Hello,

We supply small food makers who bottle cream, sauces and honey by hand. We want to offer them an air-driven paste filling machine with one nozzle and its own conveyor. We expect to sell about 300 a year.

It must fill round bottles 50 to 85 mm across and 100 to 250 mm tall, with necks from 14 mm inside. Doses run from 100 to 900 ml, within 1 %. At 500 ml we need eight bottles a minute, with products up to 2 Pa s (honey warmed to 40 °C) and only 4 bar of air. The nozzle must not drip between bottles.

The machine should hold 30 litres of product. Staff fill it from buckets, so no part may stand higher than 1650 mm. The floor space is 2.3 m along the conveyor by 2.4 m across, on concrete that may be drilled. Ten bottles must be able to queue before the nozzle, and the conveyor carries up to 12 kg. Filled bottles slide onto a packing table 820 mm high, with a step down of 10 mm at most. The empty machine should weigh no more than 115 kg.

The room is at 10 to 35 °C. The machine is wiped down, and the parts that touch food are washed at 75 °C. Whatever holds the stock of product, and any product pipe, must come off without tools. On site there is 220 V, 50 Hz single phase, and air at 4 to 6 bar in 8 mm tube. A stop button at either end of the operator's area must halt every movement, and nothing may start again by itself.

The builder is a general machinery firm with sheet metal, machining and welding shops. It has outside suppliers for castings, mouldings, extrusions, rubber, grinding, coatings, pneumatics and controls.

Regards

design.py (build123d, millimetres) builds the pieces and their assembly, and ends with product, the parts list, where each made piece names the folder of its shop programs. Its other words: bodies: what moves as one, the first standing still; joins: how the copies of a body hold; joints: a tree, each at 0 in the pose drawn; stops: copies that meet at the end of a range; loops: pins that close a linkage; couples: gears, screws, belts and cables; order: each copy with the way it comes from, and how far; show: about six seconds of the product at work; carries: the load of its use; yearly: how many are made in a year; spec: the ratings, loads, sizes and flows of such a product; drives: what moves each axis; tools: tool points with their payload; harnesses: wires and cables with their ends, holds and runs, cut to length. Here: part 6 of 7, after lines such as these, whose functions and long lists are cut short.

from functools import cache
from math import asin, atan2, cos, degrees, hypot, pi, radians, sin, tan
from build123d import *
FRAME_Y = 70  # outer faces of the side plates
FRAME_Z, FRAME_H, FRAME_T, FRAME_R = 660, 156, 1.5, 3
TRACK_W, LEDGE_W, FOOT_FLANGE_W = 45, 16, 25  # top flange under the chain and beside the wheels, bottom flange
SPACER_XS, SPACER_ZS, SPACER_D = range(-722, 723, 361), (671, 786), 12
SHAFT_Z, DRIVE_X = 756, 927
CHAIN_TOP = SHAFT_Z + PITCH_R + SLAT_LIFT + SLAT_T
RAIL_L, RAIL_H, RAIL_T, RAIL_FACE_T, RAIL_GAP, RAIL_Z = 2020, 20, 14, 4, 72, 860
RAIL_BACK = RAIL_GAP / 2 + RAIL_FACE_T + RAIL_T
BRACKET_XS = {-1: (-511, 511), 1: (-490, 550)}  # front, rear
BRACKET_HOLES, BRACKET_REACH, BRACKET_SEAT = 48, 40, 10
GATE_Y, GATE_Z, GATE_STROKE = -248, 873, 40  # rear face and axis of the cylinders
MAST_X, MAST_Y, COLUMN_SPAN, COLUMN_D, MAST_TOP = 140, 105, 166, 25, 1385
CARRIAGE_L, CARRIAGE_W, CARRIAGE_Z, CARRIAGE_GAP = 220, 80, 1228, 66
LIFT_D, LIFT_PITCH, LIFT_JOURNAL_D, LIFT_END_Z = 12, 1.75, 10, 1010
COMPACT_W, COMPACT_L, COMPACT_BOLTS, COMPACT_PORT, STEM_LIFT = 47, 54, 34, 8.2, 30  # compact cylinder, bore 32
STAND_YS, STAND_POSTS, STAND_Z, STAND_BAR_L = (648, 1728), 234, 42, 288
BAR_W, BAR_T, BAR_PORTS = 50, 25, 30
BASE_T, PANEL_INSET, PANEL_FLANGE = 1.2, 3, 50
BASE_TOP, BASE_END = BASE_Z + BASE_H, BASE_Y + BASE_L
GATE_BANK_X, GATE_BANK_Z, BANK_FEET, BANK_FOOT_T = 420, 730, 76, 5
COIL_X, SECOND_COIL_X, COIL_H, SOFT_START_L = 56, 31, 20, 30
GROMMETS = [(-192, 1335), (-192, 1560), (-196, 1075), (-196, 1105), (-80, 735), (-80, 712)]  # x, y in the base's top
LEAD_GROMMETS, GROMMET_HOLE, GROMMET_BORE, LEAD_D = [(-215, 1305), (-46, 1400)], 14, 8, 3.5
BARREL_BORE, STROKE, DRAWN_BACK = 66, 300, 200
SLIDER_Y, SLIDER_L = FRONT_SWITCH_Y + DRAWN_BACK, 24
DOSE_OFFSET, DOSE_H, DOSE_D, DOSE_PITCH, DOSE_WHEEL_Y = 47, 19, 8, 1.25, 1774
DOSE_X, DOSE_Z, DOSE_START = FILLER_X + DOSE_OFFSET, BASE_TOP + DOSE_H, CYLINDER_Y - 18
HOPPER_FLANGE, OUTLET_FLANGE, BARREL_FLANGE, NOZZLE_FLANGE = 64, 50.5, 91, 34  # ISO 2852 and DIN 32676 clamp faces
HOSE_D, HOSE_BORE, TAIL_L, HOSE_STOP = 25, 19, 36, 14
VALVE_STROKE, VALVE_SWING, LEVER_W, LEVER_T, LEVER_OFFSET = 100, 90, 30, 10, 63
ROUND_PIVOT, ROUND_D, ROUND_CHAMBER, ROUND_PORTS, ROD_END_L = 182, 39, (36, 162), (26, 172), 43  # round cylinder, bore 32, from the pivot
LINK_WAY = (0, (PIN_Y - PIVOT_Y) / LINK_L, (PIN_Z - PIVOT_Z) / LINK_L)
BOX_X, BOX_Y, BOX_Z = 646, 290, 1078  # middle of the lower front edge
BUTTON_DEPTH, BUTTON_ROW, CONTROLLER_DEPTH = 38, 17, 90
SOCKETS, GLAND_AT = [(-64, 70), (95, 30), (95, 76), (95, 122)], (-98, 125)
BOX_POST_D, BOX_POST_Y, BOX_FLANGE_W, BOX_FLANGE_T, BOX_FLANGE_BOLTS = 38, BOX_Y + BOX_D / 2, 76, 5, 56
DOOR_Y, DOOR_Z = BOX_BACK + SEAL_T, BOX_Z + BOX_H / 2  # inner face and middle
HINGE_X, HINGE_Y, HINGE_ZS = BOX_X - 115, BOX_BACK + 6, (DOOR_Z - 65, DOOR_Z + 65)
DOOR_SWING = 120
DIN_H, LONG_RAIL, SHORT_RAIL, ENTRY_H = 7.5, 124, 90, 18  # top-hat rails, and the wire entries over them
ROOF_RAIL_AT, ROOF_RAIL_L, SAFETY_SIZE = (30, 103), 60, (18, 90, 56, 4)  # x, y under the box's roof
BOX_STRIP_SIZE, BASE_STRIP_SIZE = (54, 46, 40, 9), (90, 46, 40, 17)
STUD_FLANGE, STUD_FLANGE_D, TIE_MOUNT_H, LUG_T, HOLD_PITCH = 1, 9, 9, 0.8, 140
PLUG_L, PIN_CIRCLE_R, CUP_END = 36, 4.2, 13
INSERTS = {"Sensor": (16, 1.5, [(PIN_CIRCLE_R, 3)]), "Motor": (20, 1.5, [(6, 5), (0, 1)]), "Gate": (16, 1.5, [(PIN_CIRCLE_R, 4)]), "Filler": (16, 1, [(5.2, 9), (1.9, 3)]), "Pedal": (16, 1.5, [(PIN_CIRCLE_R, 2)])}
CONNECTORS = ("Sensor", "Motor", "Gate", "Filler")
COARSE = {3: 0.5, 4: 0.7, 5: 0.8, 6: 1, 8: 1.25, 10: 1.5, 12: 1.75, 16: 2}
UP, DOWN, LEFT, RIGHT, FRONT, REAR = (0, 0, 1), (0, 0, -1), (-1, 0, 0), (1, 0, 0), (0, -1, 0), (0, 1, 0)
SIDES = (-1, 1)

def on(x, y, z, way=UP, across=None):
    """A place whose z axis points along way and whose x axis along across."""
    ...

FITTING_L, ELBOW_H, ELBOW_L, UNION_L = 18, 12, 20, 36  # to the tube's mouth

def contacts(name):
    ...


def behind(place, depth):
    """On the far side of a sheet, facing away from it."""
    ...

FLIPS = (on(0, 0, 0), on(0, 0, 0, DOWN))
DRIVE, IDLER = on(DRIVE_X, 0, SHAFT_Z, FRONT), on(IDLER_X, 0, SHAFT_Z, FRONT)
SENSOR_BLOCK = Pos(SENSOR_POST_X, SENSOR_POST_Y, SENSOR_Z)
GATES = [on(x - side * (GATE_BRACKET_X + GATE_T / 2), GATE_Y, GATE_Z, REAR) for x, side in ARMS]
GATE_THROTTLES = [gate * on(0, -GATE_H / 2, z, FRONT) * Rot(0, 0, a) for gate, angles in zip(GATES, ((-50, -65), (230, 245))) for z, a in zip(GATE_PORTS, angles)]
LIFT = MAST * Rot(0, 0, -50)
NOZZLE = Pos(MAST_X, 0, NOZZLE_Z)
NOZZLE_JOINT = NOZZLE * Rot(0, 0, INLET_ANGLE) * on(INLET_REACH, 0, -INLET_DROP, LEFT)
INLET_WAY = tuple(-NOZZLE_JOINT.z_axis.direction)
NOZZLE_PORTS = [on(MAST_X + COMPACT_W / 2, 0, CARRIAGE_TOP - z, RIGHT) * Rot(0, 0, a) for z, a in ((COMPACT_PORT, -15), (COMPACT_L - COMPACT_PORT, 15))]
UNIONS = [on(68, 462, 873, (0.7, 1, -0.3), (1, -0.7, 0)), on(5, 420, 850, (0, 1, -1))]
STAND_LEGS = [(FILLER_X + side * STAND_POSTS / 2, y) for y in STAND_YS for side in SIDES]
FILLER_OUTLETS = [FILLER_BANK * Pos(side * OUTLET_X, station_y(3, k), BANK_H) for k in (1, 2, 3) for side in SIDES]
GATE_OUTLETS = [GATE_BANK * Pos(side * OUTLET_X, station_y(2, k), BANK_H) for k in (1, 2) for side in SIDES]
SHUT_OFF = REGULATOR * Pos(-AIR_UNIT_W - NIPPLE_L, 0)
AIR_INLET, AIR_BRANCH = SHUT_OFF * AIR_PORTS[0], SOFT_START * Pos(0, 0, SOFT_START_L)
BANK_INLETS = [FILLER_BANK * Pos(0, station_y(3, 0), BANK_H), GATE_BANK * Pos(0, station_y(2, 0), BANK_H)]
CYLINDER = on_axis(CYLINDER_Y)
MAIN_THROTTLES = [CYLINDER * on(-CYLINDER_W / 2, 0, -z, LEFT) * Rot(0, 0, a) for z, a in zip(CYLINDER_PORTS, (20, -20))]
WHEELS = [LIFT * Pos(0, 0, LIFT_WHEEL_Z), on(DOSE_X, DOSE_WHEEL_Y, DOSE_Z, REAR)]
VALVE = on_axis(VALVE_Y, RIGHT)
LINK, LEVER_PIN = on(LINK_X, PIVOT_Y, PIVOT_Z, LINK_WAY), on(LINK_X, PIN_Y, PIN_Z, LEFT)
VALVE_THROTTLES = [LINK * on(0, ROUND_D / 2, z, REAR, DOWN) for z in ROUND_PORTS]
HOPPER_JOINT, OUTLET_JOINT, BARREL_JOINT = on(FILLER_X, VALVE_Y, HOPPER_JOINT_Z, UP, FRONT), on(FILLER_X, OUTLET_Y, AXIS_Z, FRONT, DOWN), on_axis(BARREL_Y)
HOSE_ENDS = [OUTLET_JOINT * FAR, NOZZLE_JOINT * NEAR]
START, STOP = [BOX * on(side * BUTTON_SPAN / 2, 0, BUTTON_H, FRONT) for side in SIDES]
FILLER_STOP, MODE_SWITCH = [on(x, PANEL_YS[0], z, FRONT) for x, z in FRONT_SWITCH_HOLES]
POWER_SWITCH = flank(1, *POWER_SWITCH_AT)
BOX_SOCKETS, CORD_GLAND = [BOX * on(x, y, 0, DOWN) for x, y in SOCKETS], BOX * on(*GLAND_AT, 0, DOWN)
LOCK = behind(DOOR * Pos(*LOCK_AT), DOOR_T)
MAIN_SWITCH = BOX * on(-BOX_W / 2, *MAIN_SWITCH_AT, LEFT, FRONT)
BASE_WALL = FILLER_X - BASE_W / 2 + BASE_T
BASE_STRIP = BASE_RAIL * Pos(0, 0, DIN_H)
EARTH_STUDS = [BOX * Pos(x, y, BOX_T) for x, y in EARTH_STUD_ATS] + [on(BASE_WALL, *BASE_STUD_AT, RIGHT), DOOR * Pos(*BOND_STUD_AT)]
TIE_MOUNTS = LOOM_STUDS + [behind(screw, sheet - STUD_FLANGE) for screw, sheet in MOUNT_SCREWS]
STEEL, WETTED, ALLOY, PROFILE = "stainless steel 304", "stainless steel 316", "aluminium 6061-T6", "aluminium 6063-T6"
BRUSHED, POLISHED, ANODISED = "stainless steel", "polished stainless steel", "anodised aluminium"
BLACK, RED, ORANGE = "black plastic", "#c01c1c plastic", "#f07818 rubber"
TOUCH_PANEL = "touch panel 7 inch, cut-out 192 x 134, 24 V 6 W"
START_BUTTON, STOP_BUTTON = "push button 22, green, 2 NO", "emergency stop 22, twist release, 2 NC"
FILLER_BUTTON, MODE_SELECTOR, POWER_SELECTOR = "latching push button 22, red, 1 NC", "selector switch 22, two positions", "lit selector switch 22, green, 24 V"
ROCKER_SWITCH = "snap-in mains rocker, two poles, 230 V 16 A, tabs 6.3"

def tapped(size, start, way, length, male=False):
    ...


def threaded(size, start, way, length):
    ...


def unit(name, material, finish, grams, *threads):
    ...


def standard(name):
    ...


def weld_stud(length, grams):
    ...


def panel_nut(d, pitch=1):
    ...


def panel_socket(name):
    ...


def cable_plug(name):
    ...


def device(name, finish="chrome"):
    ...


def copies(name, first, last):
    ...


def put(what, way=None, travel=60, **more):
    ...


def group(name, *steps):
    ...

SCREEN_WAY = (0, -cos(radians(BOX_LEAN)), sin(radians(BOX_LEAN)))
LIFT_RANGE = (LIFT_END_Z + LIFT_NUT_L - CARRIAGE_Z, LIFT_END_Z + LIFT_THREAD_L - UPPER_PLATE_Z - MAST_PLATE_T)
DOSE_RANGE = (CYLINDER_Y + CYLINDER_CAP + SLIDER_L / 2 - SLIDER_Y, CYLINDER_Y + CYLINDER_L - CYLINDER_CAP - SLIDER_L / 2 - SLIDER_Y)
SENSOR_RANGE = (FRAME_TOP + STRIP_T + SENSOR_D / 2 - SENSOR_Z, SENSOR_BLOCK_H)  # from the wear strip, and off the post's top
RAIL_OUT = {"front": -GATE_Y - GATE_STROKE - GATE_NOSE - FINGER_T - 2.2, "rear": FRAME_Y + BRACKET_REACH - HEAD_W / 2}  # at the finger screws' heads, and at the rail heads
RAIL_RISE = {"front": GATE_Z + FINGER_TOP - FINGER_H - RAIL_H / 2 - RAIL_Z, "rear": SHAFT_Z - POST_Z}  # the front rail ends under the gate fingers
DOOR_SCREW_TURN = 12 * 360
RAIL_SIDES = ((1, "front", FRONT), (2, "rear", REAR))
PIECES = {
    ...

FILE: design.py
    "Touch panel glass": unit(TOUCH_PANEL, "glass", "#2f5fe8 plastic", 60),
    "Panel clip": unit("fixing clip for touch panel", "steel DC01", "zinc steel", 11),
    "Clip screw": standard("ISO7380 M4x8"),
    "Start button": device(START_BUTTON),
    "Start cap": unit(START_BUTTON, "PC", "#35d878 plastic", 5),
    "Stop button": device(STOP_BUTTON),
    "Stop mushroom": unit(STOP_BUTTON, "PC", RED, 10),
    "Filler stop": device(FILLER_BUTTON),
    "Filler stop cap": unit(FILLER_BUTTON, "PC", RED, 5),
    "Mode switch": device(MODE_SELECTOR),
    "Mode knob": unit(MODE_SELECTOR, "PC", BLACK, 6),
    "Power switch": device(POWER_SELECTOR, BLACK),
    "Power knob": unit(POWER_SELECTOR, "PC", "#1fa37a plastic", 6),
    "Button nut": panel_nut(22),
    "Speed controller": unit("motor speed regulator 60 x 100, knob above, 230 V 90 W", "ABS", "#3a3b42 plastic", 200),
    "Controller screw": standard("ISO7380 M4x10"),
    "Controller nut": standard("ISO4032 M4"),
    **{f"{name} socket": panel_socket(name) for name in INSERTS},
    **{f"{name} plug": cable_plug(name) for name in CONNECTORS},
    "Cord gland": unit("cable gland M16 x 1.5 for cord 7", "PA6", BLACK, 6, threaded((16, 1.5), (0, 0, 0), DOWN, 8)),
    "Socket nut": panel_nut(16),
    "Motor socket nut": panel_nut(20),
    "Gland nut": panel_nut(16, 1.5),
    "Main switch": unit(ROCKER_SWITCH, "PA6", BLACK, 11.2),
    "Main rocker": unit(ROCKER_SWITCH, "PC", RED, 3.8),
    "Door rail": unit(f"top-hat rail 35 x 7.5, {LONG_RAIL} long", "steel DC01", "zinc steel", 41),
    "Wall rail": unit(f"top-hat rail 35 x 7.5, {SHORT_RAIL} long", "steel DC01", "zinc steel", 30),
    "Rail screw": standard("ISO7380 M4x8"),
    "Rail screw nut": standard("ISO4032 M4"),
    "PLC": unit("PLC, 8 in, 8 transistor out, RS-485, 24 V 5 W, for top-hat rail", "PC-ABS V0", "light grey plastic", 220),
    "Power supply": unit("power supply 230 V to 24 V 36 W, for top-hat rail", "PC-ABS V0", "dark grey plastic", 120),
    "Breaker": unit("circuit breaker, two poles, C 3 A, 230 V, for top-hat rail", "PA6 V0", "white plastic", 200),
    "Motor relay": unit("relay 24 V, contact 230 V 8 A, with rail socket", "PA6 V0", "blue plastic", 55),
    "Roof stud": weld_stud(6, 1),
    "Roof rail": unit(f"top-hat rail 35 x 7.5, {ROOF_RAIL_L} long", "steel DC01", "zinc steel", 20),
    "Roof nut": standard("ISO4032 M4"),
    "Safety relay": unit("safety relay with manual reset, 2 NO, 24 V 2 W, for top-hat rail", "PA6 V0", "yellow plastic", 110),
    "Terminal strip": unit("9 rail terminals 2.5 mm2, bridged 1 to 3, 4 to 7 and 8-9", "PA6 V0", "grey plastic", 70),
    "Filler terminal strip": unit("17 rail terminals 2.5 mm2, bridged 1-2, 9-15-16 and 11-13-14-17", "PA6 V0", "grey plastic", 125),
    "Earth stud": weld_stud(10, 1.4),
    "Earth nut": unit("serrated lock nut M4, stainless", STEEL, BRUSHED, 0.8, tapped(4, (0, 0, 0), UP, 3.2)),
    "Mount stud": weld_stud(6, 1),
    "Mount screw": standard("ISO7380 M4x6"),
    "Tie mount": unit("cable tie mount, tapped M4", "PA6", "white plastic", 1, tapped(4, (0, 0, STUD_FLANGE), UP, 5)),
}

BODIES = {
    "frame": ["Front side plate-1"],
    "drive": ["Drive sprocket-1", "Drive shaft-1", "Sprocket key-1", "Sprocket screw-1", *copies("Bearing insert", 1, 2), *copies("Bearing set screw", 1, 2), "Motor key-1", "Gearmotor shaft-1"],
    "idler": ["Idler wheel-1", *copies("Idler outer ring", 1, 2)],
    "lift screw": ["Lift screw-1", "Lift collar-1", "Lift collar screw-1", "Stop washer-1", "Stop screw-1", "Lift wheel-1", "Wheel screw-1"],
    "dose screw": ["Dose wheel-1", "Dose screw-1", *copies("Dose collar", 1, 2), *copies("Dose collar screw", 1, 2), "Dose wave washer-1", "Wheel screw-2"],
    "carriage": ["Lower carriage plate-1", "Upper carriage plate-1", *copies("Guide bush", 1, 4), "Carriage spacer-1", *copies("Carriage screw", 1, 2), "Lift nut-1",
        *copies("Lift nut screw", 1, 2), "Nozzle arm-1", *copies("Nozzle arm screw", 1, 2), "Nozzle cylinder-1", *copies("Nozzle cylinder screw", 1, 4),
        *copies("Nozzle fitting", 1, 2), *copies("Nozzle pillar", 1, 4), "Nozzle body-1", "Nozzle tip-1", "Tip seal-1", "Stem gland-1", "Stem ring-1",
        "Nozzle ferrule-1", "Nozzle gasket-1", "Nozzle tail-1", "Hose sleeve-2", "Nozzle clamp-1", "Nozzle clamp jaw-1"],
    "stem": ["Nozzle cylinder rod-1", "Nozzle stem-1", "Plunger ring-1"],
    "piston": ["Main cylinder rod-1", "Piston-1", *copies("Piston ring", 1, 2), "Floating joint-1", "Floating stud-1", "Piston rod nut-1"],
    "slider": ["Dose slider-1", "Rear reed switch-1", "Reed screw-1"],
    "core": ["Valve core-1", *copies("Core ring", 1, 2), "Valve lever-1", "Lever washer-1", "Lever screw-1", "Pin washer-1", "Pin screw-1", "Pin nut-1", "Rod end ball-1"],
    "valve rod": ["Rod end-1", "Rod end nut-1", "Valve cylinder rod-1"],
    "valve cylinder": ["Valve cylinder-1", *copies("Valve throttle", 1, 2)],
    "door": ["Box door-1", "Door seal-1", *copies("Hinge socket", 1, 2), "Door rail-1", *copies("Rail screw", 1, 2), *copies("Rail screw nut", 1, 2),
        "PLC-1", "Terminal strip-1", "Mount stud-2", "Tie mount-2", "Earth stud-5", "Earth nut-5"],
    "door screw": ["Door screw-1"],
    "start cap": ["Start cap-1"],
    "stop mushroom": ["Stop mushroom-1"],
    "filler stop cap": ["Filler stop cap-1"],
    "mode knob": ["Mode knob-1"],
    "power knob": ["Power knob-1"],
    "shut-off knob": ["Shut-off knob-1"],
    "main rocker": ["Main rocker-1"],
    "entry gate": ["Gate rods-1", "Entry gate finger-1", *copies("Finger screw", 1, 2)],
    "exit gate": ["Gate rods-2", "Exit gate finger-1", *copies("Finger screw", 3, 4)],
    "sensor": ["Sensor block-1", *copies("Sensor knob", 1, 2), "Bottle sensor-1"],
    **{f"roller {k}": [f"Return roller-{k}"] for k in range(1, 6)},
    **{f"{side} posts": [copy for name in ("Rail post", "Rail head", "Rod eye bolt", "Rod knob") for copy in copies(name, 2 * k - 1, 2 * k)] for k, side, _ in RAIL_SIDES},
    **{f"{side} rail": [f"Rail-{k}", f"Rail face-{k}", *[copy for name in ("Rail end", "Rail end screw", "Rail nut", "Rail rod") for copy in copies(name, 2 * k - 1, 2 * k)]] for k, side, _ in RAIL_SIDES},
}

BASE_RIBS = copies("Base rib", 1, 3) + ["Cylinder stiffener-1", "Pivot stiffener-1"]
JOINS = [
    *[[f"{piece}-{k}", f"Leg post-{k}", "weld"] for piece in ("Leg bow", "Leg plate") for k in (1, 2)],  # seams are TIG welds; nuts, studs and ribs are resistance-welded
    *[[f"Leg plug-{k}", f"Leg bow-{(k + 1) // 2}", "weld"] for k in range(1, 5)],
    *[[f"End cap nut-{k}", "Front side plate-1" if k <= 6 else "Rear side plate-1", "weld"] for k in range(1, 13)],
    *[[f"Leg nut-{k}", "Front side plate-1" if k % 2 else "Rear side plate-1", "weld"] for k in range(1, 9)],
    *[[f"Ledge nut-{k}", "Front side plate-1" if k <= 3 else "Rear side plate-1", "weld"] for k in range(1, 7)],
    *[[f"Gate bank nut-{k}", "Rear side plate-1", "weld"] for k in (1, 2)],
    *[[rib, "Filler base-1", "weld"] for rib in BASE_RIBS],
    *[[f"Guard nut-{k}", f"Wheel guard-{(k + 3) // 4}", "weld"] for k in range(1, 9)],
    *[[f"Panel nut-{k}", "Front panel-1" if k <= 4 else "Rear panel-1", "weld"] for k in range(1, 9)],
    *[[f"{piece}-1", "Valve body-1", "weld"] for piece in ("Inlet ferrule", "Outlet ferrule", "Barrel cap")],
    ["Nozzle ferrule-1", "Nozzle body-1", "weld"], ["Barrel ferrule-1", "Barrel-1", "weld"],
    ["Hopper ferrule-1", "Hopper cone-1", "weld"], ["Hopper cone-1", "Hopper drum-1", "weld"], ["Hopper rim-1", "Hopper drum-1", "weld"],
    *[[f"Post flange-{k}", "Box post-1", "weld"] for k in (1, 2)],
    *[[f"{piece}-1", "Box shell-1", "weld"] for piece in ("Left box side", "Right box side", "Door frame")],
    *[[f"Hinge pin-{k}", "Door frame-1", "weld"] for k in (1, 2)], *[[f"Hinge socket-{k}", "Box door-1", "weld"] for k in (1, 2)],
    ["Door seal-1", "Box door-1", "glue"], ["Rating plate-1", "Filler base-1", "glue"], ["Dose scale-1", "Main cylinder-1", "glue"],
    *[[f"Idler outer ring-{k}", "Idler wheel-1", "press"] for k in (1, 2)], *[[f"Idler inner ring-{k}", "Idler axle-1", "press"] for k in (1, 2)],
    *[[f"Rail end-{k}", f"Rail-{(k + 1) // 2}", "press"] for k in range(1, 5)],
    *[[f"Rail face-{k}", f"Rail-{k}", "crimp"] for k in (1, 2)],  # one punch mark at mid-length, through the rail's back slot
    *[[f"Beam cap-{k}", "Gate beam-1", "press"] for k in (1, 2)], *[[f"Arm cap-{k}", f"Gate arm-{k}", "press"] for k in (1, 2)],
    ["Core bush-1", "Blind cover-1", "press"], ["Core bush-2", "Stem cover-1", "press"],
    ["Lift bush-1", "Head plate-1", "press"], *[[f"Guide bush-{k}", "Lower carriage plate-1" if k <= 2 else "Upper carriage plate-1", "press"] for k in range(1, 5)],
    *[[f"Column {end}-{k}", f"Column-{k}", join] for end, join in (("plug", "weld"), ("cap", "press")) for k in (1, 2)], ["Door nut-1", "Door frame-1", "weld"],
    ["Touch panel mask-1", "Touch panel-1", "glue"], ["Touch panel glass-1", "Touch panel-1", "glue"],
    *[[f"Saddle cap-{k}", "Barrel-1", "clamp"] for k in (1, 2)], ["Front reed switch-1", "Main cylinder-1", "clamp"],
    *[[f"{joint} {half}-1", f"{piece}-1", "clamp"] for joint, pieces in (("Hopper", ("Hopper ferrule", "Inlet ferrule")), ("Barrel", ("Barrel ferrule", "Barrel cap")),
                                                                        ("Outlet", ("Outlet ferrule", "Outlet tail")), ("Nozzle", ("Nozzle ferrule", "Nozzle tail"))) for piece in pieces for half in ("clamp", "clamp jaw")],
    *[[f"{piece}-1", rail, "snap"] for rail, pieces in (("Door rail-1", ("PLC", "Terminal strip")), ("Wall rail-1", ("Power supply", "Breaker", "Motor relay")),
                                                        ("Wall rail-2", ("Filler terminal strip",)), ("Roof rail-1", ("Safety relay",)), ("Left box side-1", ("Main switch",))) for piece in pieces],
    *[[stud, "Box shell-1", "weld"] for stud in copies("Earth stud", 1, 3) + copies("Roof stud", 1, 2) + ["Mount stud-1"]], ["Earth stud-4", "Filler base-1", "weld"],
    *[[stud, "Box door-1", "weld"] for stud in ("Mount stud-2", "Earth stud-5")],
    ["Hose sleeve-1", "Outlet tail-1", "crimp"], ["Hose sleeve-2", "Nozzle tail-1", "crimp"],
]

JOINTS = [
    {"name": "conveyor", "type": "hinge", "on": "frame", "moves": "drive", "at": DRIVE.position, "axis": REAR},
    {"name": "idler", "type": "hinge", "on": "frame", "moves": "idler", "at": IDLER.position, "axis": REAR},
    *[{"name": f"roller {k}", "type": "hinge", "on": "frame", "moves": f"roller {k}", "at": (x, 0, SPACER_ZS[0]), "axis": REAR} for k, x in enumerate(SPACER_XS, 1)],
    {"name": "piston", "type": "slide", "on": "frame", "moves": "piston", "at": CYLINDER.position, "axis": FRONT, "range": (DRAWN_BACK - STROKE, DRAWN_BACK)},
    {"name": "valve", "type": "hinge", "on": "frame", "moves": "core", "at": VALVE.position, "axis": LEFT, "range": (0, VALVE_SWING)},
    {"name": "valve cylinder", "type": "hinge", "on": "frame", "moves": "valve cylinder", "at": LINK.position, "axis": LEFT, "range": (0, 4)},
    {"name": "valve stroke", "type": "slide", "on": "valve cylinder", "moves": "valve rod", "at": (LINK * Pos(0, 0, ROUND_PIVOT)).position, "axis": LINK_WAY, "range": (-VALVE_STROKE, 0)},  # the cylinder's own ends stop it
    {"name": "nozzle stem", "type": "slide", "on": "carriage", "moves": "stem", "at": NOZZLE.position, "axis": UP, "range": (0, STEM_LIFT)},
    {"name": "entry gate", "type": "slide", "on": "frame", "moves": "entry gate", "at": GATES[0].position, "axis": REAR, "range": (-GATE_STROKE, 0)},
    {"name": "exit gate", "type": "slide", "on": "frame", "moves": "exit gate", "at": GATES[1].position, "axis": REAR, "range": (0, GATE_STROKE)},
    {"name": "sensor height", "type": "slide", "on": "frame", "moves": "sensor", "at": SENSOR_BLOCK.position, "axis": UP, "range": SENSOR_RANGE, "comes_out": True,
     "holds_by": ["Sensor knob-1", "Sensor post-1"]},
    {"name": "lift wheel", "type": "hinge", "on": "frame", "moves": "lift screw", "at": WHEELS[0].position, "axis": DOWN, "range": [360 * end / LIFT_PITCH for end in LIFT_RANGE]},
    {"name": "nozzle height", "type": "slide", "on": "frame", "moves": "carriage", "at": (MAST_X, MAST_Y, CARRIAGE_Z), "axis": UP, "range": LIFT_RANGE},
    {"name": "dose wheel", "type": "hinge", "on": "frame", "moves": "dose screw", "at": WHEELS[1].position, "axis": FRONT, "range": [360 * end / DOSE_PITCH for end in DOSE_RANGE],
     "holds_by": ["Dose wave washer-1", "Cylinder plate-2"]},
    {"name": "dose", "type": "slide", "on": "frame", "moves": "slider", "at": (DOSE_X, SLIDER_Y, DOSE_Z), "axis": REAR, "range": DOSE_RANGE},
    *[{"name": f"{side} rail height", "type": "slide", "on": "frame", "moves": f"{side} posts", "at": (BRACKET_XS[way[1]][0], way[1] * (FRAME_Y + BRACKET_REACH), SHAFT_Z), "axis": UP,
       "range": (CHAIN_TOP + RAIL_H / 2 - RAIL_Z, RAIL_RISE[side]), "comes_out": side == "rear", "holds_by": [f"Post eye bolt-{2 * k - 1}", f"Rail post-{2 * k - 1}"]} for k, side, way in RAIL_SIDES],
    *[{"name": f"{side} rail", "type": "slide", "on": f"{side} posts", "moves": f"{side} rail", "at": (BRACKET_XS[way[1]][0], way[1] * (FRAME_Y + BRACKET_REACH), RAIL_Z), "axis": way,
       "range": (-RAIL_GAP, RAIL_OUT[side] - RAIL_BACK), "holds_by": [f"Rod eye bolt-{2 * k - 1}", f"Rail rod-{2 * k - 1}"]} for k, side, way in RAIL_SIDES],
    {"name": "door", "type": "hinge", "on": "frame", "moves": "door", "at": (HINGE_X, HINGE_Y, DOOR_Z), "axis": UP, "range": (0, DOOR_SWING), "after": {"door screw": DOOR_SCREW_TURN}},
    {"name": "door screw", "type": "screw", "on": "frame", "moves": "door screw", "at": LOCK.position, "axis": REAR, "pitch": COARSE[6], "range": (0, DOOR_SCREW_TURN), "comes_out": True},
    {"name": "start", "type": "slide", "on": "frame", "moves": "start cap", "at": START.position, "axis": REAR, "range": (0, 4)},
    {"name": "stop", "type": "slide", "on": "frame", "moves": "stop mushroom", "at": STOP.position, "axis": REAR, "range": (0, 4)},
    {"name": "filler stop", "type": "slide", "on": "frame", "moves": "filler stop cap", "at": FILLER_STOP.position, "axis": REAR, "range": (0, 4)},
    *[{"name": name.lower(), "type": "hinge", "on": "frame", "moves": f"{name.lower()} knob", "at": place.position, "axis": -place.z_axis.direction, "range": (0, 90), "holds_by": [f"{name} {kind}-1", f"{name} knob-1"]}
      for name, kind, place in (("Mode", "switch", MODE_SWITCH), ("Power", "switch", POWER_SWITCH), ("Shut-off", "valve", SHUT_OFF))],
    {"name": "main switch", "type": "hinge", "on": "frame", "moves": "main rocker", "at": MAIN_SWITCH.position, "axis": REAR, "range": (0, 15), "holds_by": ["Main switch-1", "Main rocker-1"]},
]


def clamp_steps(name, joint, flange):
    way, along = joint.y_axis.direction, joint.x_axis.direction
    return [put(f"{name} clamp jaw-1", path=[tuple(-way * (flange / 2 + 4)), tuple(-along * 100)]), put(f"{name} clamp-1", tuple(way))]


def foot_steps(name, k):
    return [group(f"{name} {k}", put([f"{name}-{k}", f"{name} pad-{k}"]), put(f"{name} nut-{k}", UP, 70)), put(f"@{name} {k}", DOWN, 80)]


def leg_steps(k):
    ends = (2 * k - 1, 2 * k)
    return [group(f"leg {k}", put(f"Leg bow-{k}"), put(copies("Leg plug", *ends), DOWN), put(f"Leg post-{k}", UP), put(f"Leg plate-{k}", UP),
                  *[step for n in ends for step in foot_steps("Conveyor foot", n)]),
            put(f"@leg {k}", DOWN), put(copies("Leg screw", 4 * k - 3, 4 * k), DOWN)]


def gate_steps(k, name, outward):
    pair = (2 * k - 1, 2 * k)
    return [put(f"Gate arm-{k}"), put([f"Arm nut-{k}", f"Arm nut-{2 * k + 2}"], FRONT, 160), put(f"Arm nut-{2 * k + 1}", FRONT, 100),
            put(f"Corner bracket-{k}", outward), put(f"Corner screw-{k}", outward), put(f"{name} gate bracket-1", UP), put(copies("Gate foot screw", *pair), UP, 110),
            put([f"Gate cylinder-{k}", f"Gate rods-{k}"], UP, 100), put(copies("Gate screw", *pair), outward), put(copies("Gate edge screw", *pair), outward), put(copies("Gate throttle", *pair), UP),
            put(f"{name} gate finger-1", REAR), put(copies("Finger screw", *pair), REAR, 110)]


def rail_steps(k, side, way):
    pair = (2 * k - 1, 2 * k)
    return [group(f"{side} rail", put(f"Rail-{k}"), put(f"Rail face-{k}", LEFT, RAIL_L + 20), put(f"Rail nut-{pair[0]}", LEFT, 600), put(f"Rail nut-{pair[1]}", RIGHT, 600),
                  put(f"Rail end-{k * 3 - 2}", LEFT), put(f"Rail end-{k + 1}", RIGHT), put(copies("Rail end screw", *pair), way), put(copies("Rail rod", *pair), way),
                  *[step for n in pair for step in (group(f"rail head {n}", put(f"Rail head-{n}"), put(f"Rod eye bolt-{n}", UP), put(f"Rod knob-{n}", UP)), put(f"@rail head {n}", way, 130))],
                  put(copies("Rail post", *pair), DOWN)),
            *[step for n in pair for step in (group(f"post clamp {n}", put(f"Post eye bolt-{n}"), put(f"Post knob-{n}", way)), put(f"@post clamp {n}", way))],
            put(f"@{side} rail", UP, 150)]


OFF_THE_WALL, OFF_THE_ROOF = [(30, 0, 0), (0, 200, 0)], [(0, 0, -30), (0, 200, 0)]
ORDER = [
    put("Front side plate-1"), put(copies("End cap nut", 1, 6), REAR), put(copies("Leg nut", 1, 8)[::2], REAR), put(copies("Ledge nut", 1, 3), REAR),
    put(["Bearing housing-1", "Bearing insert-1"], REAR), put(copies("Bearing screw", 1, 2), FRONT), put(copies("Bearing nut", 1, 2), REAR),
    put("Take-up block-1", FRONT), put(copies("Take-up screw", 1, 4), FRONT), put(copies("Take-up nut", 1, 4), REAR),
    put("Wear strip-1", UP), put(copies("Strip screw", 1, 7), UP), put(copies("Strip nut", 1, 6), DOWN, 170),
    put(copies("Spacer", 1, 10), REAR), put(copies("Spacer screw", 1, 8) + copies("Slot spacer screw", 1, 2), FRONT), put(copies("Return roller", 1, 5), REAR, 160),
    put(copies("Rail bracket", 1, 2), FRONT), put(copies("Bracket screw", 1, 4), FRONT, 80), put(copies("Bracket nut", 1, 4), REAR),
    group("beam", put("Gate beam-1"), put(["Beam nut-1", "Beam nut-2", "Beam nut-5"], LEFT, 300), put(["Beam nut-3", "Beam nut-4", "Beam nut-6"], RIGHT, 300), put("Beam cap-1", LEFT), put("Beam cap-2", RIGHT)),
    put("@beam", FRONT), put(copies("Beam screw", 1, 4), REAR),
    group("drive", put("Drive shaft-1"), put("Sprocket key-1", UP), put("Drive sprocket-1", FRONT, 100), put("Sprocket screw-1", UP)), put("@drive", REAR, 160), put("Bearing set screw-1", UP, 100),
    group("idler", put("Idler wheel-1"), put(["Idler inner ring-1", "Idler outer ring-1"], FRONT), put("Idler axle-1", REAR, 120), put(["Idler inner ring-2", "Idler outer ring-2"], REAR, 100)),
    put("@idler", REAR, 180),
    *[step for k in (1, 2) for step in (group(f"guard {k}", put(f"Wheel guard-{k}"), put(copies("Guard nut", 4 * k - 3, 4 * k), UP)), put(f"@guard {k}", REAR, 180))],
    put([f"Guard screw-{k}" for k in (1, 3, 6, 8)], DOWN),
    group("rear side", put("Rear side plate-1"), put(copies("End cap nut", 7, 12), FRONT), put(copies("Leg nut", 1, 8)[1::2], FRONT), put(copies("Ledge nut", 4, 6), FRONT), put(copies("Gate bank nut", 1, 2), FRONT), put("Tie mount-6", REAR), put("Mount screw-4", FRONT),
          put("Take-up block-2", REAR), put(copies("Take-up screw", 5, 8), REAR),
          put(copies("Take-up nut", 5, 8), FRONT), put("Wear strip-2", UP), put(copies("Strip screw", 8, 14), UP), put(copies("Strip nut", 7, 12), DOWN, 170),
          put(["Bearing housing-2", "Bearing insert-2"], FRONT), put("Motor plate-1", REAR), put(copies("Motor plate screw", 1, 2), REAR), put(copies("Bearing nut", 3, 4), FRONT),
          put(copies("Rail bracket", 3, 4), REAR), put(copies("Bracket screw", 5, 8), REAR, 80), put(copies("Bracket nut", 5, 8), FRONT),
          put(copies("Mast block", 1, 2), REAR), put(copies("Mast backing bar", 1, 2), FRONT), put(copies("Mast screw", 1, 4), FRONT, 80),
          put("Gate valve bank-1", REAR), put(copies("Gate bank screw", 1, 2), REAR, 90), put(["Large fitting-3", *copies("Small fitting", 5, 8)], REAR),
          group("box post", put("Box post-1"), put("Post flange-1", FRONT), put("Post flange-2", UP)), put("@box post", REAR), put(copies("Post backing bar", 1, 2), FRONT), put(copies("Flange screw", 1, 4), REAR)),
    put("@rear side", REAR, 100), put(copies("Spacer screw", 9, 18), REAR), put([f"Guard screw-{k}" for k in (2, 4, 5, 7)], DOWN),
    put("Bearing set screw-2", UP, 100),
    *leg_steps(1), *leg_steps(2),
    put("Slat chain-1", in_place="threaded"),
    *[step for k in (1, 2) for step in (group(f"jack {k}", put(f"Jack screw-{k}"), put(f"Jack nut-{k}", LEFT)), put(f"@jack {k}", RIGHT))],
    put(copies("Dead plate spacer", 1, 2), UP), put("Dead plate-1", UP), put(copies("Dead plate screw", 1, 4), UP),
    put("End cap-1", RIGHT), put("End cap-2", LEFT), put(copies("End cap screw", 1, 6), FRONT), put(copies("End cap screw", 7, 12), REAR),
    put("Motor key-1", UP), put(["Gearmotor-1", "Gearmotor shaft-1"], REAR), put(copies("Motor screw", 1, 4), REAR, 120),
    *[step for rail in RAIL_SIDES for step in rail_steps(*rail)],
    group("entry gate", *gate_steps(1, "Entry", LEFT), put("Arm cap-1", FRONT)), put("@entry gate", UP, 150), put("Corner screw-3", FRONT),
    group("exit gate", *gate_steps(2, "Exit", RIGHT), put("Arm nut-7", FRONT, 120), put("Arm cap-2", FRONT), put("Sensor foot-1", LEFT), put("Sensor foot screw-1", LEFT, 100),
          put("Sensor post-1", UP, 220), put("Sensor set screw-1", LEFT), put("Sensor block-1", UP), put("Sensor knob-1", FRONT), put("Bottle sensor-1", FRONT, 200), put("Sensor knob-2", RIGHT)),
    put("@exit gate", FRONT, 300), put("Corner screw-4", FRONT),
    *[step for k in (1, 2) for step in (group(f"column {k}", put(f"Column-{k}"), put(f"Column plug-{k}", UP), put(f"Column cap-{k}", DOWN)), put(f"@column {k}", UP, 200))], put(copies("Column set screw", 1, 4), REAR),
    group("carriage", put("Lower carriage plate-1"), put(copies("Guide bush", 1, 2), UP), put("Lift nut-1", DOWN), put(copies("Lift nut screw", 1, 2), DOWN), put("Nozzle arm-1", UP), put(copies("Nozzle arm screw", 1, 2), UP),
          put("Carriage spacer-1", UP), put("Carriage screw-1", DOWN), put("Upper carriage plate-1", UP), put(copies("Guide bush", 3, 4), UP), put("Carriage screw-2", UP),
          group("nozzle cylinder", put(["Nozzle cylinder-1", "Nozzle cylinder rod-1"]), put(copies("Nozzle fitting", 1, 2), RIGHT), put("Nozzle stem-1", DOWN), put("Plunger ring-1", DOWN)),
          group("nozzle", put("Nozzle body-1"), put("Nozzle ferrule-1", INLET_WAY), put("Stem ring-1", UP), put("Stem gland-1", UP), put("Tip seal-1", DOWN), put("Nozzle tip-1", DOWN),
                put(copies("Nozzle pillar", 1, 4), UP), put("@nozzle cylinder", UP, 130)),
          put("@nozzle", DOWN, 100), put(copies("Nozzle cylinder screw", 1, 4), UP, 80), put("Nozzle gasket-1", INLET_WAY), put("Nozzle tail-1", INLET_WAY), put("Hose sleeve-2", INLET_WAY), *clamp_steps("Nozzle", NOZZLE_JOINT, NOZZLE_FLANGE),
          put("Lift screw-1", UP, 330), put("Lift collar-1", UP), put("Lift collar screw-1", tuple(LIFT.x_axis.direction)), put("Stop washer-1", DOWN), put("Stop screw-1", DOWN)),
    put("@carriage", UP, 400), group("head", put("Head plate-1"), put("Lift bush-1", UP)), put("@head", UP), put(copies("Head screw", 1, 2), UP), put("Lift wheel-1", UP), put("Wheel screw-1", tuple(-LIFT.x_axis.direction)),
    group("filler", put("Filler base-1"), put(BASE_RIBS, DOWN, 170), put("Earth stud-4", RIGHT), put(copies("Grommet", 1, 6) + copies("Lead grommet", 1, 2), UP), put("Rating plate-1", RIGHT),
          put("Tie mount-3", DOWN, 170), put("Mount screw-1", UP), put(copies("Tie mount", 4, 5), DOWN, 170), put(copies("Mount screw", 2, 3), path=[(0, 15, 0), (0, 0, -150)]), put("Earth nut-4", RIGHT),
          put("Wall rail-2", RIGHT), put(copies("Rail screw", 5, 6), LEFT), put(copies("Rail screw nut", 5, 6), RIGHT),
          put(["Power switch-1", "Power knob-1"], RIGHT), put("Button nut-5", LEFT), put("Pedal socket-1", RIGHT), put("Socket nut-4", LEFT),
          group("front panel", put("Front panel-1"), put(copies("Panel nut", 1, 2), RIGHT), put(copies("Panel nut", 3, 4), LEFT),
                put(["Filler stop-1", "Filler stop cap-1"], FRONT), put(["Mode switch-1", "Mode knob-1"], FRONT), put(copies("Button nut", 3, 4), REAR)),
          put("@front panel", FRONT, 80),
          group("rear panel", put("Rear panel-1"), put(copies("Panel nut", 5, 6), RIGHT), put(copies("Panel nut", 7, 8), LEFT), put("Filler valve bank-1", FRONT), put(copies("Filler bank screw", 1, 2), REAR),
                put(["Large fitting-2", *copies("Large fitting", 4, 5), *copies("Small fitting", 1, 4)], FRONT),
                group("air service", put("Filter regulator-1"), put("Nipple-1", LEFT), put(["Shut-off valve-1", "Shut-off knob-1"], LEFT), put("Large fitting-1", LEFT), put("Nipple-2", RIGHT),
                      group("dump valve", put("Dump valve-1"), put("Silencer-1", LEFT), put("Soft-start valve-1", RIGHT), put("Branch fitting-1", RIGHT)), put("@dump valve", RIGHT)),
                put("@air service", REAR), put(copies("Regulator screw", 1, 2), FRONT), put("Lead grommet-3", REAR)),
          group("cylinder", put(["Main cylinder-1", "Main cylinder rod-1"]), put("Cylinder plate-1", FRONT, 200), put(copies("Cylinder screw", 1, 4), FRONT),
                put("Cylinder plate-2", REAR), put(copies("Cylinder screw", 5, 8), REAR), put(copies("Main throttle", 1, 2), LEFT),
                put("Dose scale-1", RIGHT), put("Dose slider-1", RIGHT), put("Dose collar-1", RIGHT), put("Dose screw-1", REAR, 500), put("Dose wave washer-1", REAR, 140), put("Dose collar-2", REAR, 140), put(copies("Dose collar screw", 1, 2), RIGHT),
                put("Rear reed switch-1", RIGHT), put("Reed screw-1", RIGHT), put("Front reed switch-1", LEFT),
                put("Piston rod nut-1", FRONT), put(["Floating joint-1", "Floating stud-1"], FRONT), put("Piston-1", FRONT), put("Piston ring-1", FRONT), put("Piston ring-2", FRONT)),
          put(copies("Barrel saddle", 1, 2), UP), put("@cylinder", UP, 100), put(copies("Support screw", 1, 8), DOWN, 170), put("Pivot block-1", UP), put(copies("Pivot screw", 1, 2), DOWN, 170),
          put("@rear panel", REAR, 100), put(copies("Panel screw", 1, 2), LEFT), put(copies("Panel screw", 3, 4), RIGHT), put("Dose wheel-1", REAR), put("Wheel screw-2", LEFT),
          group("valve", put("Valve body-1"), put("Inlet ferrule-1", UP), put("Barrel cap-1", REAR), put("Outlet ferrule-1", FRONT),
                group("core", put("Valve core-1"), put("Core ring-1", LEFT, 80), put("Core ring-2", RIGHT)), put("@core", LEFT, 100),
                group("blind cover", put("Blind cover-1"), put("Core bush-1", LEFT)), put("@blind cover", RIGHT), put(copies("Cover screw", 1, 4), RIGHT),
                group("stem cover", put("Stem cover-1"), put("Core bush-2", RIGHT)), put("@stem cover", LEFT), put(copies("Stem cover screw", 1, 4), LEFT),
                put("Valve lever-1", LEFT), put("Lever washer-1", LEFT), put("Lever screw-1", LEFT)),
          group("barrel", put("Barrel-1"), put("Barrel ferrule-1", FRONT), put("Barrel gasket-1", FRONT), put("@valve", FRONT), *clamp_steps("Barrel", BARREL_JOINT, BARREL_FLANGE)),
          put("@barrel", FRONT, 600), put(copies("Saddle cap", 1, 2), UP), put(copies("Saddle screw", 1, 4), UP, 80),
          group("valve cylinder", put(["Valve cylinder-1", "Valve cylinder rod-1"]), put("Rod end nut-1", LINK_WAY), put(["Rod end-1", "Rod end ball-1"], LINK_WAY), put(copies("Valve throttle", 1, 2), tuple(LINK.y_axis.direction))),
          put("Pin washer-1", LEFT), put("@valve cylinder", UP, 120), put("Pivot pin-1", LEFT, 80), put("Pivot clip-1", UP), put("Pin screw-1", path=[(41, 0, 0), (0, -60, 0)]), put("Pin nut-1", LEFT),
          put("Outlet gasket-1", FRONT), put("Outlet tail-1", FRONT), put("Hose sleeve-1", FRONT), *clamp_steps("Outlet", OUTLET_JOINT, OUTLET_FLANGE),
          group("stand", put("Stand spine-1"), put(["Spine angle-1", "Spine angle-3"], LEFT), put(["Spine angle-2", "Spine angle-4"], RIGHT), put(copies("Spine screw", 1, 2), RIGHT, 100), put(copies("Spine nut", 1, 2), LEFT),
                put("Foot bar-1", FRONT), put(copies("Angle screw", 1, 2), FRONT, 80), put("Foot bar-2", REAR), put(copies("Angle screw", 3, 4), REAR, 80),
                put(copies("Angle nut", 1, 2), REAR), put(copies("Angle nut", 3, 4), FRONT),
                put(copies("Stand post", 1, 4), UP), put(copies("Post screw", 1, 8), DOWN), put(copies("Top bar", 1, 2), UP), put(copies("Post screw", 9, 16), UP),
                *[step for k in range(1, 5) for step in foot_steps("Stand foot", k)],
                put(copies("Base tab", 1, 2), LEFT), put(copies("Tab screw", 1, 2), LEFT), put(copies("Base tab", 3, 4), RIGHT), put(copies("Tab screw", 3, 4), RIGHT)),
          put("@stand", DOWN), put(copies("Base screw", 1, 2), LEFT), put(copies("Base screw", 3, 4), RIGHT),
          group("hopper", put("Hopper cone-1"), put("Hopper ferrule-1", DOWN), put("Hopper drum-1", UP), put("Hopper rim-1", UP)),
          put("Hopper gasket-1", UP), put("@hopper", UP), put("Hopper clamp jaw-1", path=[(-25, 0, 0), (-11, 24, 0), (0, 80, 0)]), put("Hopper clamp-1", RIGHT)),
    put("@filler", REAR, 200), put("Filler terminal strip-1", path=[(30, 0, 0), (0, 0, -200)]), put(copies("Tube union", 1, 2), UP),  # the unions hang in their tubes
    group("control box", put("Box shell-1"), put(copies("Earth stud", 1, 3) + ["Mount stud-1"], UP), put(copies("Roof stud", 1, 2), path=OFF_THE_ROOF), put("Left box side-1", LEFT), put("Right box side-1", RIGHT),
          group("door frame", put("Door frame-1"), put("Door nut-1", FRONT), put(copies("Hinge pin", 1, 2), REAR)), put("@door frame", REAR),
          put(["Start button-1", "Start cap-1"], FRONT), put(["Stop button-1", "Stop mushroom-1"], FRONT), put(copies("Button nut", 1, 2), REAR, 200),
          put([*[f"{name} socket-1" for name in CONNECTORS], "Cord gland-1"], DOWN), *[put(nut, path=[(0, 0, 20), (-x / 2, 0, 0), (0, 200, 0)]) for nut, (x, _) in zip(["Socket nut-1", "Motor socket nut-1", *copies("Socket nut", 2, 3), "Gland nut-1"], SOCKETS + [GLAND_AT])],
          put(["Touch panel-1", "Touch panel mask-1", "Touch panel glass-1"], SCREEN_WAY),
          *[put(copies("Panel clip", k, k + 1), path=[[-45 * c for c in SCREEN_WAY], (-20 * side, 0, 0), (0, 140, 0)]) for k, side in zip((1, 3), SIDES)], put(copies("Clip screw", 1, 4), [-c for c in SCREEN_WAY], 160),
          put("Speed controller-1", RIGHT, 110), put(copies("Controller screw", 1, 2), RIGHT), put(copies("Controller nut", 1, 2), path=[(-45, 0, 0), (0, 100, 0)]),
          put(["Main switch-1", "Main rocker-1"], LEFT), put(copies("Earth nut", 1, 3) + ["Tie mount-1"], path=[(0, 0, 20), (0, 200, 0)]),
          put("Wall rail-1", path=OFF_THE_WALL), put(copies("Rail screw", 3, 4), LEFT), put(copies("Rail screw nut", 3, 4), path=OFF_THE_WALL),
          put("Roof rail-1", path=OFF_THE_ROOF), put(copies("Roof nut", 1, 2), path=OFF_THE_ROOF), put("Safety relay-1", path=OFF_THE_ROOF),
          put(["Motor relay-1", "Power supply-1", "Breaker-1"], path=OFF_THE_WALL)),
    put("@control box", UP), put(copies("Flange screw", 5, 8), DOWN), put(copies("Flange nut", 1, 4), UP, 20),
    group("door", put("Box door-1"), put(copies("Hinge socket", 1, 2), REAR), put(["Mount stud-2", "Earth stud-5"], FRONT), put(["Tie mount-2", "Earth nut-5"], FRONT), put("Door seal-1", FRONT),
          put("Door rail-1", FRONT), put(copies("Rail screw", 1, 2), REAR), put(copies("Rail screw nut", 1, 2), FRONT), put(["PLC-1", "Terminal strip-1"], FRONT)),
    put("@door", path=[(0, 0, 18), (-30, 60, 0), (0, 200, 0)], turn={"at": (HINGE_X, HINGE_Y, DOOR_Z), "axis": UP, "angle": 110}), put("Door screw-1", REAR), put([f"{name} plug-1" for name in CONNECTORS], DOWN),
]


# Supplies: 220 V by the cord (0.6 A at work, 1 A with the motor at full load), through main switch and breaker, to the 24 V 1.5 A supply and through the motor relay to the speed controller (90 W);
# air at 4 to 6 bar into Large fitting-1, through shut-off valve, filter regulator, dump valve and soft-start valve to both valve banks.
# The box's stop (+24E), the filler's stop (+24D) and its power switch (+24F) lie in series before the safety relay, which only the start button resets.
# The relay gives +24S to the motor relay, the dump valve and all solenoids. Without it the chain stands, the air is vented, the piston's valve holds it, and the PLC ends its cycle.
# Sensor plug: X0 bottle sensor. Motor plug: gearmotor and tachometer. Gate plug: Y3 entry gate, Y4 exit gate. In the box: X4 start, X5 safety relay, Y5 motor relay.
# Filler plug: Y0 piston forward, Y6 piston back, Y1 rotary valve, Y2 nozzle, X1 front and X2 rear reed switch, X3 pedal or mode switch. Inputs and outputs switch to 0 V.
def mouth(copy, place, by="fitting", **more):
    return {"on": copy, "by": by, "at": place.position, "out": place.z_axis.direction} | more


def clamps(copy, place, width, names, by="ferrule"):
    """A row of terminals along the place's x axis."""
    names = names.split()
    return mouth(copy, place, by, row=place.x_axis.direction, pins={name: (place * Pos(width * ((k + 0.5) / len(names) - 0.5), 0)).position for k, name in enumerate(names)})


def entries(copy, seat, size, side, names, first=1):
    """Upper or lower terminals of a device on a rail, from its way first onward."""
    width, height, _, ways = size
    pitch, count = width / ways, len(names.split())
    return clamps(copy, seat * on(pitch * (first - 1 + count / 2) - width / 2, side * height / 2, ENTRY_H, (0, side, 0)), pitch * count, names)


def button_clamps(copy, seat, names):
    return clamps(copy, behind(seat, BUTTON_DEPTH), BUTTON_ROW, names)


def cups(name):
    back = behind(BOX_SOCKETS[CONNECTORS.index(name)], CUP_END)
    return mouth(f"{name} socket-1", back, "solder", after=f"{name} socket-1", pins={str(k): (back * place).position for k, place in enumerate(contacts(name), 1)})


def lug(k, out):
    stud = EARTH_STUDS[k - 1] * Pos(0, 0, STUD_FLANGE)
    return {"on": f"Earth stud-{k}", "by": "ring M4", "at": stud.position, "out": out, "row": stud.z_axis.direction}


def in_box(x, y, z):
    return BOX_X + x, BOX_Y + y, BOX_Z + z


def dressed(*way, **more):
    """Wires bent by hand along points of the control box."""
    return {"via": [in_box(*stop) if isinstance(stop, tuple) else stop for stop in way], "dressed": True} | more


def wires(net, kind, amps, *pairs):
    return [[net, *pair.split(), kind, amps] for pair in pairs]


def stuck(copy, at, along=REAR):
    """A self-adhesive tie mount."""
    return {"by": "tape", "on": copy, "at": at, "along": along}


def tied(k, bundle):
    mount = TIE_MOUNTS[k - 1]
    return {"tie": f"Tie mount-{k}", "at": (mount * Pos(0, 0, TIE_MOUNT_H + bundle / 2)).position, "along": mount.y_axis.direction}


def under_top(x, y, along=REAR, bundle=6):
    return stuck("Filler base-1", (x, y, BASE_TOP - BASE_T - bundle / 2), along)


def on_base_wall(y, z, along=REAR):
    return stuck("Filler base-1", (BASE_WALL + 4, y, z), along)


def top_row(x, first, count):
    return {f"top {k}": under_top(x, first + k * HOLD_PITCH) for k in range(count)}


def along_row(count):
    return [stop for k in range(count) for stop in (HOLD_PITCH, f"top {k}")][1:]


def hose(name, kind, d, colour, start, end, *way, **holds):
    return {"name": name, "ends": {"a": start, "b": end}, "holds": holds, "runs": [["a", *way, "b"]], "cables": [{"kind": f"{colour} {kind}", "d": d, "from": "a", "to": "b"}]}

def gate_hoses(k, name, lengths, fork, x, *points):
    """Two tubes in a sleeve, from a gate under the conveyor to its valve."""
    ends = {f"gate {n}": mouth(f"Gate throttle-{2 * k + n + 1}", GATE_THROTTLES[2 * k + n] * ANGLED) for n in (0, 1)}
    ends |= {f"valve {n}": mouth(f"Small fitting-{2 * k + n + 5}", GATE_OUTLETS[2 * k + n] * STRAIGHT) for n in (0, 1)}
    return {"name": name, "ends": ends, "holds": {"fork": {"at": fork, "along": DOWN}, "under": stuck("Front side plate-1", (x, FOOT_FLANGE_W / 2 - FRAME_Y, FRAME_Z - 7)),
                                                  "split": {"at": (GATE_BANK_X - 70, 190, GATE_BANK_Z - 10 - 25 * k), "along": RIGHT}},
            "runs": [["gate 0", lengths[0], "fork"], ["gate 1", lengths[1], "fork"], {"via": ["fork", lengths[2], *points, "under", lengths[3], (x + 30, 100, 645), (x + 130, 170, 665), "split"], "cover": "sleeve"},
                     ["split", 92, "valve 0"], ["split", 110, "valve 1"]],
            "cables": [{"kind": f"blue {TUBE_6[0]}", "d": 6, "from": f"gate {n}", "to": f"valve {n}"} for n in (0, 1)]}


def cable(kind, d, start, end, *cores):
    return {"kind": kind, "d": d, "from": start, "to": end, "cores": [[net, str(pin), str(pin), colour, amps] for pin, (net, colour, amps) in enumerate(cores, 1)]}


def reed_lead(k, name, outlet, *way, **holds):
    signal = 2 * k + 8
    ends = {"reed": mouth(f"{name} reed switch-1", outlet, "lead"),
            "strip": entries("Filler terminal strip-1", BASE_STRIP, BASE_STRIP_SIZE, 1, f"{signal} {signal + 1}", signal)}
    return {"name": f"{name} reed lead", "ends": ends, "holds": {"grommet": {"by": f"Lead grommet-{k}", "at": (*LEAD_GROMMETS[k - 1], BASE_TOP), "along": DOWN}} | holds, "runs": [["reed", *way, "strip"]],
            "cables": [{"kind": "grey 2x0.14 cable", "d": LEAD_D, "from": "reed", "to": "strip", "cores": [[f"X{k}", "1", str(signal), "brown", 0.01], ["0V", "2", str(signal + 1), "blue", 0.01]]}]}


def through(k):
    return [(*GROMMETS[k], BASE_TOP + dz) for dz in (12, -20)]


def gripped(k):
    return {"by": f"Grommet-{k + 1}", "at": (*GROMMETS[k], BASE_TOP), "along": DOWN}


STRAIGHT, ANGLED = Pos(0, 0, FITTING_L), on(ELBOW_L, 0, ELBOW_H, RIGHT)
UNION_ENDS = [flip * Pos(0, 0, UNION_L / 2) for flip in FLIPS]
TUBE_6, TUBE_8 = ("PU hose 6x4", 6), ("PU hose 8x5", 8)
BEHIND_POST = BOX_POST_Y + BOX_POST_D / 2 + 11
LINK_PLUG, LINK_AT, LINK_OUT = "pluggable 3.81 12", (42, 1025, 818), (0, 1, 0.2)
SENSOR_CORES = [("+24V", "brown", 0.03), ("0V", "blue", 0.03), ("X0", "black", 0.01)]
MOTOR_CORES = [("U1", "brown", 0.8), ("U2", "blue", 0.8), ("Z2", "black", 0.4), ("TG1", "white", 0.01), ("TG2", "grey", 0.01), ("PE", "green-yellow", 0)]
GATE_CORES = [("+24S", "brown", 0.2), ("Y3", "white", 0.1), ("Y4", "green", 0.1)]
FILLER_CORES = [("X3", "red", 0.01), ("+24E", "orange", 0.1), ("+24F", "violet", 0.1), ("Y0", "white", 0.1), ("Y1", "green", 0.1), ("Y2", "yellow", 0.1), ("Y6", "black", 0.1),
                ("+24S", "brown", 0.45), ("X1", "grey", 0.01), ("0V", "blue", 0.15), ("X2", "pink", 0.01), ("PE", "green-yellow", 0)]
FILLER_COILS = [("Y0", COIL_X, 1), ("Y1", COIL_X, 2), ("Y2", COIL_X, 3), ("Y6", SECOND_COIL_X, 1)]  # output, x, station
LIVE, NEUTRAL, EARTH = "0.75 mm2 brown", "0.75 mm2 blue", "0.75 mm2 green-yellow"
PLUS, SWITCHED, MINUS, SIGNAL = "AWG24 red", "AWG24 orange", "AWG24 black", "AWG24 white"
# The product hose is braided food-grade nitrile rubber, specified for 90 C and for 10 bar at 40 C; at the regulator's top setting the piston stalls at 6.4 bar.
HARNESSES = [
    hose("Product hose", "braided nitrile rubber hose for 10 bar", HOSE_D, "blue", *[mouth(f"{name} tail-1", behind(HOSE_ENDS[k], TAIL_L), drawn=f"Hose sleeve-{k + 1}") for k, name in enumerate(("Outlet", "Nozzle"))], 780,
         (-140, 470, 942), (-109, 400, 894), (-45, 335, 859), (36, 275, 861), (106, 230, 899), (149, 190, 961), (175, 165, 1028), (190, 128, 1085)),
    hose("Nozzle shut tube", *TUBE_6, "red", mouth("Nozzle fitting-1", NOZZLE_PORTS[0] * ANGLED), mouth("Tube union-1", UNIONS[0] * UNION_ENDS[1]), 606,
         (183, 60, 1217), (172, 105, 1188), (125, 160, 1127), (81, 215, 1069), (48, 270, 997), (34, 325, 950), (33, 380, 912)),
    hose("Nozzle open tube", *TUBE_6, "blue", mouth("Nozzle fitting-2", NOZZLE_PORTS[1] * ANGLED), mouth("Tube union-2", UNIONS[1] * UNION_ENDS[1]), 600,
         (178, 55, 1208), (168, 115, 1180), (135, 175, 1110), (85, 235, 1020), (38, 300, 950), (11, 365, 900)),
    hose("Nozzle shut feed", *TUBE_6, "red", mouth("Tube union-1", UNIONS[0] * UNION_ENDS[0]), mouth("Small fitting-3", FILLER_OUTLETS[4] * STRAIGHT), 555,
         (114, 530, 878), (105, 575, 925), (61, 620, 953), (-28, 700, 955), *through(4), (-78, 780, 880), (-77, 831, 900), *along_row(6), 144, **top_row(-76, 860, 6)),
    hose("Nozzle open feed", *TUBE_6, "blue", mouth("Tube union-2", UNIONS[1] * UNION_ENDS[0]), mouth("Small fitting-4", FILLER_OUTLETS[5] * STRAIGHT), 600,
         (21, 480, 812), (53, 540, 836), (59, 590, 887), (35, 630, 940), (-50, 682, 953), *through(5), (-60, 765, 875), (-61, 831, 900), *along_row(6), 150, **top_row(-62, 860, 6)),
    hose("Piston back tube", *TUBE_8, "red", mouth("Main throttle-1", MAIN_THROTTLES[0] * ANGLED), mouth("Large fitting-4", FILLER_OUTLETS[0] * STRAIGHT), 176,
         (-191, 1298, 1016), (-192, 1333, 980), "grommet", 148, (-191, 1368, 872), "front", 143, "rear", 138,
         grommet=gripped(0), front=under_top(-185, 1440, (1, 6, 0), 8), rear=under_top(-145, 1575, (1, 3, 0), 8)),
    hose("Piston forward tube", *TUBE_8, "blue", mouth("Main throttle-2", MAIN_THROTTLES[1] * ANGLED), mouth("Large fitting-5", FILLER_OUTLETS[1] * STRAIGHT), 174,
         (-191, 1597, 1016), (-192, 1562, 980), "grommet", 210, (-160, 1605, 850), grommet=gripped(1)),
    {"name": "Rotary valve tubes",
     "ends": {**{f"cylinder {k}": mouth(f"Valve throttle-{k + 1}", VALVE_THROTTLES[k] * ANGLED) for k in (0, 1)},
              **{f"valve {k}": mouth(f"Small fitting-{k + 1}", FILLER_OUTLETS[k + 2] * STRAIGHT) for k in (0, 1)}},
     "holds": {"tie": tied(3, 12), "front": under_top(-160, 1335, (1, 2, 0), 12), "middle": under_top(-108, 1460, (1, 4, 0), 12), "rear": under_top(-94, 1580, REAR, 12)},
     "runs": [["cylinder 0", 290, (-214, 1040, 960), *through(2), (-202, 1125, 872), (-213, 1181, 894), "tie"],
              ["cylinder 1", 440, (-204, 960, 988), (-196, 1075, 966), *through(3), (-200, 1145, 882), (-216, 1181, 894), "tie"],
              ["tie", 144, "front", 137, "middle", 122, "rear"], ["rear", 126, "valve 0"], ["rear", 136, "valve 1"]],
     "cables": [{"kind": f"{colour} {TUBE_6[0]}", "d": 6, "from": f"cylinder {k}", "to": f"valve {k}"} for k, colour in enumerate(("blue", "red"))]},
    hose("Filler air supply", *TUBE_8, "black", mouth("Branch fitting-1", AIR_BRANCH * Pos(-7, 0, 32)), mouth("Large fitting-2", BANK_INLETS[0] * STRAIGHT), 470,
         (-42, 1792, 795), (-62, 1778, 732), (-125, 1700, 726), (-150, 1635, 790), (-135, 1650, 850)),
    hose("Gate air supply", *TUBE_8, "blue", mouth("Branch fitting-1", AIR_BRANCH * Pos(7, 0, 32)), mouth("Large fitting-3", BANK_INLETS[1] * STRAIGHT), 195,
         (-38, 1789, 830), (-30, 1776, 775), "post", 1800, (8, 1755, 630), (24, 1705, 585), (45, 1580, 562), (150, 1100, 540), (330, 550, 640), (415, 250, 740),
         post=stuck("Stand post-4", (STAND_LEGS[3][0] + 5, STAND_YS[1] + BAR_W / 2 + 4, 700), (1, 0, -3))),
    gate_hoses(0, "Entry gate tubes", (90, 115, 355, 440), (120, -272, 845), 60, (112, -262, 760), (84, -200, 685)),
    gate_hoses(1, "Exit gate tubes", (90, 115, 350, 415), (159, -272, 845), 85, (146, -262, 766), (112, -204, 695)),
    {"name": "Field cables",
